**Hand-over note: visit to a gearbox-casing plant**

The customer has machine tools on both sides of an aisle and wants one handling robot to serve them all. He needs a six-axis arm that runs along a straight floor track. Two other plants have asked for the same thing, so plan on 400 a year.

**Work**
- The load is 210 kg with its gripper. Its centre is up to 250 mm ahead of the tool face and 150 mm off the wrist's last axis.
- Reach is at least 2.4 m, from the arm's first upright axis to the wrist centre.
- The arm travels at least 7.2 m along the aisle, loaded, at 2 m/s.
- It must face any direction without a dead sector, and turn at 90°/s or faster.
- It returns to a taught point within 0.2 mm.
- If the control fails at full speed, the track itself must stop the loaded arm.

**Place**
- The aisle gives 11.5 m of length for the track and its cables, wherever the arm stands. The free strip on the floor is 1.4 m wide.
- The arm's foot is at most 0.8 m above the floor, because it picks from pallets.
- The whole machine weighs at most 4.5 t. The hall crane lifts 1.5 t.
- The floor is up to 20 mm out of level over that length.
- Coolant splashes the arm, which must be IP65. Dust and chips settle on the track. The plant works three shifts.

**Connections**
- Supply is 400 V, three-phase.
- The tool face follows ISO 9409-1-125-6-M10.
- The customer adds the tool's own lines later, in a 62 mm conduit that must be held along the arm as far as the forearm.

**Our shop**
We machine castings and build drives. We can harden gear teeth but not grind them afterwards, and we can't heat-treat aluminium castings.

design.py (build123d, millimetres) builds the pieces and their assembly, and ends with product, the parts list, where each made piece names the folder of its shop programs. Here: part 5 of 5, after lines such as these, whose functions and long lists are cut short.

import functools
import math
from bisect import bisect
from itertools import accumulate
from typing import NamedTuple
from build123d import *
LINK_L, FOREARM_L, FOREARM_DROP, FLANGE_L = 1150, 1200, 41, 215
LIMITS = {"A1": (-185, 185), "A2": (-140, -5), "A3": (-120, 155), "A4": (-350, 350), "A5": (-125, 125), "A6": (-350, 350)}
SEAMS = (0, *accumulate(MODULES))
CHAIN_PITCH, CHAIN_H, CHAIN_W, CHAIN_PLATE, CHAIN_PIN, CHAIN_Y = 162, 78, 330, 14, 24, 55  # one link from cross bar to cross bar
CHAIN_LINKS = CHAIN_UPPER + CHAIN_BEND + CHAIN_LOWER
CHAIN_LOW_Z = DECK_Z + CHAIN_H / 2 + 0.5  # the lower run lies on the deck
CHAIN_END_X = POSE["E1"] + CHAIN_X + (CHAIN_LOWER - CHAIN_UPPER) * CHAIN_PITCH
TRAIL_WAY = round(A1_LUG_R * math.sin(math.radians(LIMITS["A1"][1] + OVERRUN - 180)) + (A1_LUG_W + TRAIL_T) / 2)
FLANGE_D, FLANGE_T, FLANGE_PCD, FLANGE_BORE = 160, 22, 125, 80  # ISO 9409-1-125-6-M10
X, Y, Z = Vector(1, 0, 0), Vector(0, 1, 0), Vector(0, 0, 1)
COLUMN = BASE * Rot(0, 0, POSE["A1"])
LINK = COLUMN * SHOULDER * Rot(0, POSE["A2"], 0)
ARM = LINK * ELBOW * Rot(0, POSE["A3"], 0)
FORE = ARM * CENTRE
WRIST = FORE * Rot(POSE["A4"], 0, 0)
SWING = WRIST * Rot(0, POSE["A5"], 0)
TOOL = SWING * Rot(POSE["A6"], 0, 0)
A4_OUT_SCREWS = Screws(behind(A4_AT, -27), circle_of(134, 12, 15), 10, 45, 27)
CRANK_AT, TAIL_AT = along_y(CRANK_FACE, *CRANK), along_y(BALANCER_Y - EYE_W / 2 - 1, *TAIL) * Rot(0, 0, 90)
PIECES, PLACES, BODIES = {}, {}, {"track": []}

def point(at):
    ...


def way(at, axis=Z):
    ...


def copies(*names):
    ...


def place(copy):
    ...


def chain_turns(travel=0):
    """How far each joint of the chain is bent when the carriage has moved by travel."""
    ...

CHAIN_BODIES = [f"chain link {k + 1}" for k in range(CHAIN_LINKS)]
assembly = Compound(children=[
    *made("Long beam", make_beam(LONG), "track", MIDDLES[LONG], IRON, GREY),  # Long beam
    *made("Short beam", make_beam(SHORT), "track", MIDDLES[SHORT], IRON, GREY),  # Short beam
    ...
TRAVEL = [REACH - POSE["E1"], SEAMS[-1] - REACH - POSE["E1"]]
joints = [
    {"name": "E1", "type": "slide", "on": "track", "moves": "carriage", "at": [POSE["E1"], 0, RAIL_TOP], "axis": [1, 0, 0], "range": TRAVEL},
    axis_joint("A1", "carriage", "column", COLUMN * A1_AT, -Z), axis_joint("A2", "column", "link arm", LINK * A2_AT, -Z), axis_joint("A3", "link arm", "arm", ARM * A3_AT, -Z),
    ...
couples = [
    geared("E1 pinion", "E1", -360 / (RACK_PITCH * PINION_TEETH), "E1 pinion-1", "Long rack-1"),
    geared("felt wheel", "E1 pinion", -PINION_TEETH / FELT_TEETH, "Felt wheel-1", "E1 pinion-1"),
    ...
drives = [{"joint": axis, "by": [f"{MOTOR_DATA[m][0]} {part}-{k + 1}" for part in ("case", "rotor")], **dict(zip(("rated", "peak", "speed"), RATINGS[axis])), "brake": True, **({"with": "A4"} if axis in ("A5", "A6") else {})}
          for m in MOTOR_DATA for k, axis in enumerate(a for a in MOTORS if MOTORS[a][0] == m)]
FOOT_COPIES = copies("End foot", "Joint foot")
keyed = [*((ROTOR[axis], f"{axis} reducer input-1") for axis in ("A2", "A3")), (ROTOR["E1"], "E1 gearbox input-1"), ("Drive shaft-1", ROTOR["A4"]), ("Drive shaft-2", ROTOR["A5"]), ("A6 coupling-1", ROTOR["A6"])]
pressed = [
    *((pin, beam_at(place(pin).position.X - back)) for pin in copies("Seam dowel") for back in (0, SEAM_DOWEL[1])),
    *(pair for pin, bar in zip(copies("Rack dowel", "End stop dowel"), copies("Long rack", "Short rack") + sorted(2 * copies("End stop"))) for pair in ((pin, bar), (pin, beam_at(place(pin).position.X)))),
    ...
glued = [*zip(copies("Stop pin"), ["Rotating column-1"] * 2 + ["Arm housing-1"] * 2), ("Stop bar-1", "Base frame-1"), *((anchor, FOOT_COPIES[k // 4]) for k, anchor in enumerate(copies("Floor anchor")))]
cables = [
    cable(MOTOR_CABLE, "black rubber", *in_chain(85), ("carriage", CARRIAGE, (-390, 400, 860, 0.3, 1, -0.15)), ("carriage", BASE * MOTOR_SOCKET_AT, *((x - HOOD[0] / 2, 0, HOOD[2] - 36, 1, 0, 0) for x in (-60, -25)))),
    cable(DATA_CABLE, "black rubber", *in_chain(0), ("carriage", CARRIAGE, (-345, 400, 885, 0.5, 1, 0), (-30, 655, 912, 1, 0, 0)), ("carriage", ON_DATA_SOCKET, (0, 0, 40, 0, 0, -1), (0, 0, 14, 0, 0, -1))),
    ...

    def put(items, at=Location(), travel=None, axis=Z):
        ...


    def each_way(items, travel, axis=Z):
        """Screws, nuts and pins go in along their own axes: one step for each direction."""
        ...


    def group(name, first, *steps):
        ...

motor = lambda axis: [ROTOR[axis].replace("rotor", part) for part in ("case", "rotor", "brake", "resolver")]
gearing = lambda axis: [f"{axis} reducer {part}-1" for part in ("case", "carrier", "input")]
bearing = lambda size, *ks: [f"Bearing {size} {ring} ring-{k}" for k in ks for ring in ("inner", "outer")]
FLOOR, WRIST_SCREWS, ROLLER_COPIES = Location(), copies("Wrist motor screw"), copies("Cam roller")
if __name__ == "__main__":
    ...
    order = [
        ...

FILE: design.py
        group("wrist plate", "Wrist plate-1", put(copies("Pinion shaft seal"), FORE, 40, X), put(bearing("6004", 1, 3), FORE, 30, -X), put(bearing("6004", 2, 4), FORE, 30, X), put(bearing("61808", 1), FORE, 20, X),
              put(copies("A4 pinion shaft", "A5 pinion shaft"), FORE, 100, X), *each_way("Parallel key", 12)),
        group("wrist shafts", "@A5 tube", put("@A6 shaft", FORE, 450, X)),
        group("wrist", "Wrist neck-1", put("@wrist shafts", FORE, 300, -X), put(gearing("A4"), FORE, 200, -X),
              *({"put": [screw], "path": [way(place(screw), 60 * Z), way(place(screw), 2 * Vector(p))]} for screw, p in zip(copies("A4 output screw"), A4_OUT_SCREWS.points)),
              put("A4 gear-1", FORE, 90, -X), put("A5 gear-1", FORE, 60, -X),
              put("Wrist gear case-1", FORE, 150, -X), put("@wrist plate", FORE, 90, -X), put("A6 coupling-1", FORE, 60, -X), put("Coupling seal-1", FORE, 30, -X), put(motor("A6"), FORE, 60, -X), *each_way(WRIST_SCREWS[8:], 250),
              put(copies("Drive shaft"), FORE, 280, -X), *each_way(copies("Taper plug")[2:], 30)),
        put("@wrist", FORE, 950, X), *each_way("A4 case screw", 220), put(motor("A4") + motor("A5"), ARM, 60, -X), *each_way(WRIST_SCREWS[:8], 250),
        put("Neck seal-1", WRIST, 40, -Y), put(bearing("61910", 1), WRIST, 30, -Y), put("Swing housing-1", SWING, 200, X),
        group("A5 gearing", gearing("A5"), put("A5 short mitre gear-1", WRIST, 40, -Y)), put("@A5 gearing", WRIST, 120, Y), *each_way("A5 output screw", 110), *each_way("Cover O-ring", 40), *each_way("Round cover", 30), *each_way("A5 case screw", 80),
        *(step for k in (1, 2) for step in (
            group(f"cross shaft {k}", f"Cross sleeve-{k}", put(bearing("6903", 2 * k - 1), SWING, 20, Y), put(bearing("6903", 2 * k), SWING, 20, -Y), put(f"Cross shaft-{k}", SWING, 110, -Y),
                  put(f"A6 mitre gear-{k + 1}", SWING, 30, Y), put(f"A6 gear-{k}", SWING, 30, -Y)), put(f"@cross shaft {k}", SWING, 120, -Y))),
        *each_way("Oval gasket", 40), *each_way("Oval cover", 40), *each_way("Oval cover screw", 70), *each_way("Oil plug", 20),
        group("A6 gearing", gearing("A6"), put("A6 mitre gear-4", SWING, 30, -X)), put("@A6 gearing", SWING, 90, X), *each_way("A6 case screw", 50), *each_way("Tool flange", 20), *each_way("Flange screw", 40),
        put("Clamp shelf-1", COLUMN, 30, -Y), *each_way("Shelf screw, thread lock", 300), *each_way("Harness clamp", 20), *each_way("Harness clamp screw", 80), *each_way("Dress clamp", 20), *each_way("Dress clamp screw", 90),
        *each_way("Conduit elbow", 20), *each_way("Elbow screw", 90),
    ]

    def rolled(quarters):
        """The carriage and the chain's joints, that many quarter pitches down the track."""
        span = lambda turns: CHAIN_PITCH * sum(math.cos(math.radians(v)) for v in accumulate(turns))
        turns, rest = chain_turns(quarters * CHAIN_PITCH / 4), chain_turns()
        return {"E1": round(span(turns) - span(rest), 3), **{CHAIN_BODIES[k]: round(turns[k] - rest[k], 4) for k in range(1, CHAIN_LINKS - 1)}}

    def run(a, b, start, end, seconds):
        """The carriage goes from a to b quarter pitches, one at a time so that the chain rolls, while the arm goes from start to end."""
        count, step = abs(b - a), 1 if b > a else -1
        clock = [math.acos(1 - 2 * k / count) / math.pi for k in range(count + 1)]
        return [{"move": rolled(a + step * k) | {j: round(start.get(j, 0) + (end.get(j, 0) - start.get(j, 0)) * k / count, 3) for j in LIMITS},
                 "seconds": round(seconds * (clock[k] - clock[k - 1]), 4), "steady": True} for k in range(1, count + 1)]

    PICK, CARRY = {"A1": 10, "A2": 62, "A3": -10, "A4": 15, "A5": 50, "A6": 0}, {"A1": 10, "A2": 26, "A3": 20, "A4": 15, "A5": 56, "A6": 0}
    TURNED, PLACE, FAR = {"A1": 190, "A4": 105, "A6": 180}, {"A2": 66, "A3": -26, "A5": 10}, 48
    show = [{"move": rolled(0) | PICK, "seconds": 1.1}, {"move": CARRY, "seconds": 0.6}, *run(0, FAR, CARRY, CARRY | TURNED, 2.9), {"move": TURNED | PLACE, "seconds": 0.7}, {"move": CARRY | TURNED, "seconds": 0.7},
            *run(FAR, 0, CARRY | TURNED, {}, 2.9)]

    product = {
        "name": "Six-axis industrial robot arm on a linear track", "yearly": 400, "pieces": PIECES, "bodies": BODIES,
        "joins": [[a, b, "press"] for a, b in pressed + keyed] + [[a, b, "glue"] for a, b in glued],
        "joints": joints, "couples": couples, "drives": drives,
        "loops": [{"between": ["balancer rod", "link arm"], "at": point(LINK * CRANK_AT), "axis": way(LINK, Y)},
                  {"between": [CHAIN_BODIES[-1], "track"], "at": [CHAIN_END_X, CHAIN_Y, CHAIN_LOW_Z], "axis": [0, 1, 0]}],
        # The controller's limits act first; the end buffers stop the loaded carriage from full speed, with its rollers still on the rails.
        "stops": [{"joint": "E1", "at": at, "between": ["Carriage-1", f"End buffer-{k + 1}"]} for k, at in enumerate(TRAVEL)]
        + [{"joint": "trailing stop", "at": at, "between": ["Trailing stop-1", ring]} for at, ring in zip((-TRAIL_WAY, TRAIL_WAY), copies("A1 buffer"))],
        "followers": [{"joint": "trailing stop", "between": ["Trailing stop-1", "Rotating column-1"], "pushed": True}],
        "tools": [{"on": "Tool flange-1", "at": point(TOOL * Pos(FLANGE_L, 0, 0)), "payload_kg": 210}],
        "stands": False, "mounted": FOOT_COPIES,
        # grams: the arm's 1111 kg, the carriage's 508 kg, 235 kg a metre of beam and 30 kg of chain. IP 65 is the arm's, and the track's rack, rails and chain lie open
        "spec": {"grams": round(1_650_000 + 235 * SEAMS[-1], -4), "volts": 400, "ip": 65, "mates": [["Tool flange-1", f"PCD {FLANGE_PCD}"]]},
        # The pairs of dowel holes at the seams and under the end stops are reamed through both pieces, once these are lined up.
        "tolerances": {"together": [[a, b] for a in ("Long beam", "End stop") for b in ("Long beam", "Short beam")]},
        "cables": cables, "order": order, "show": show,
    }
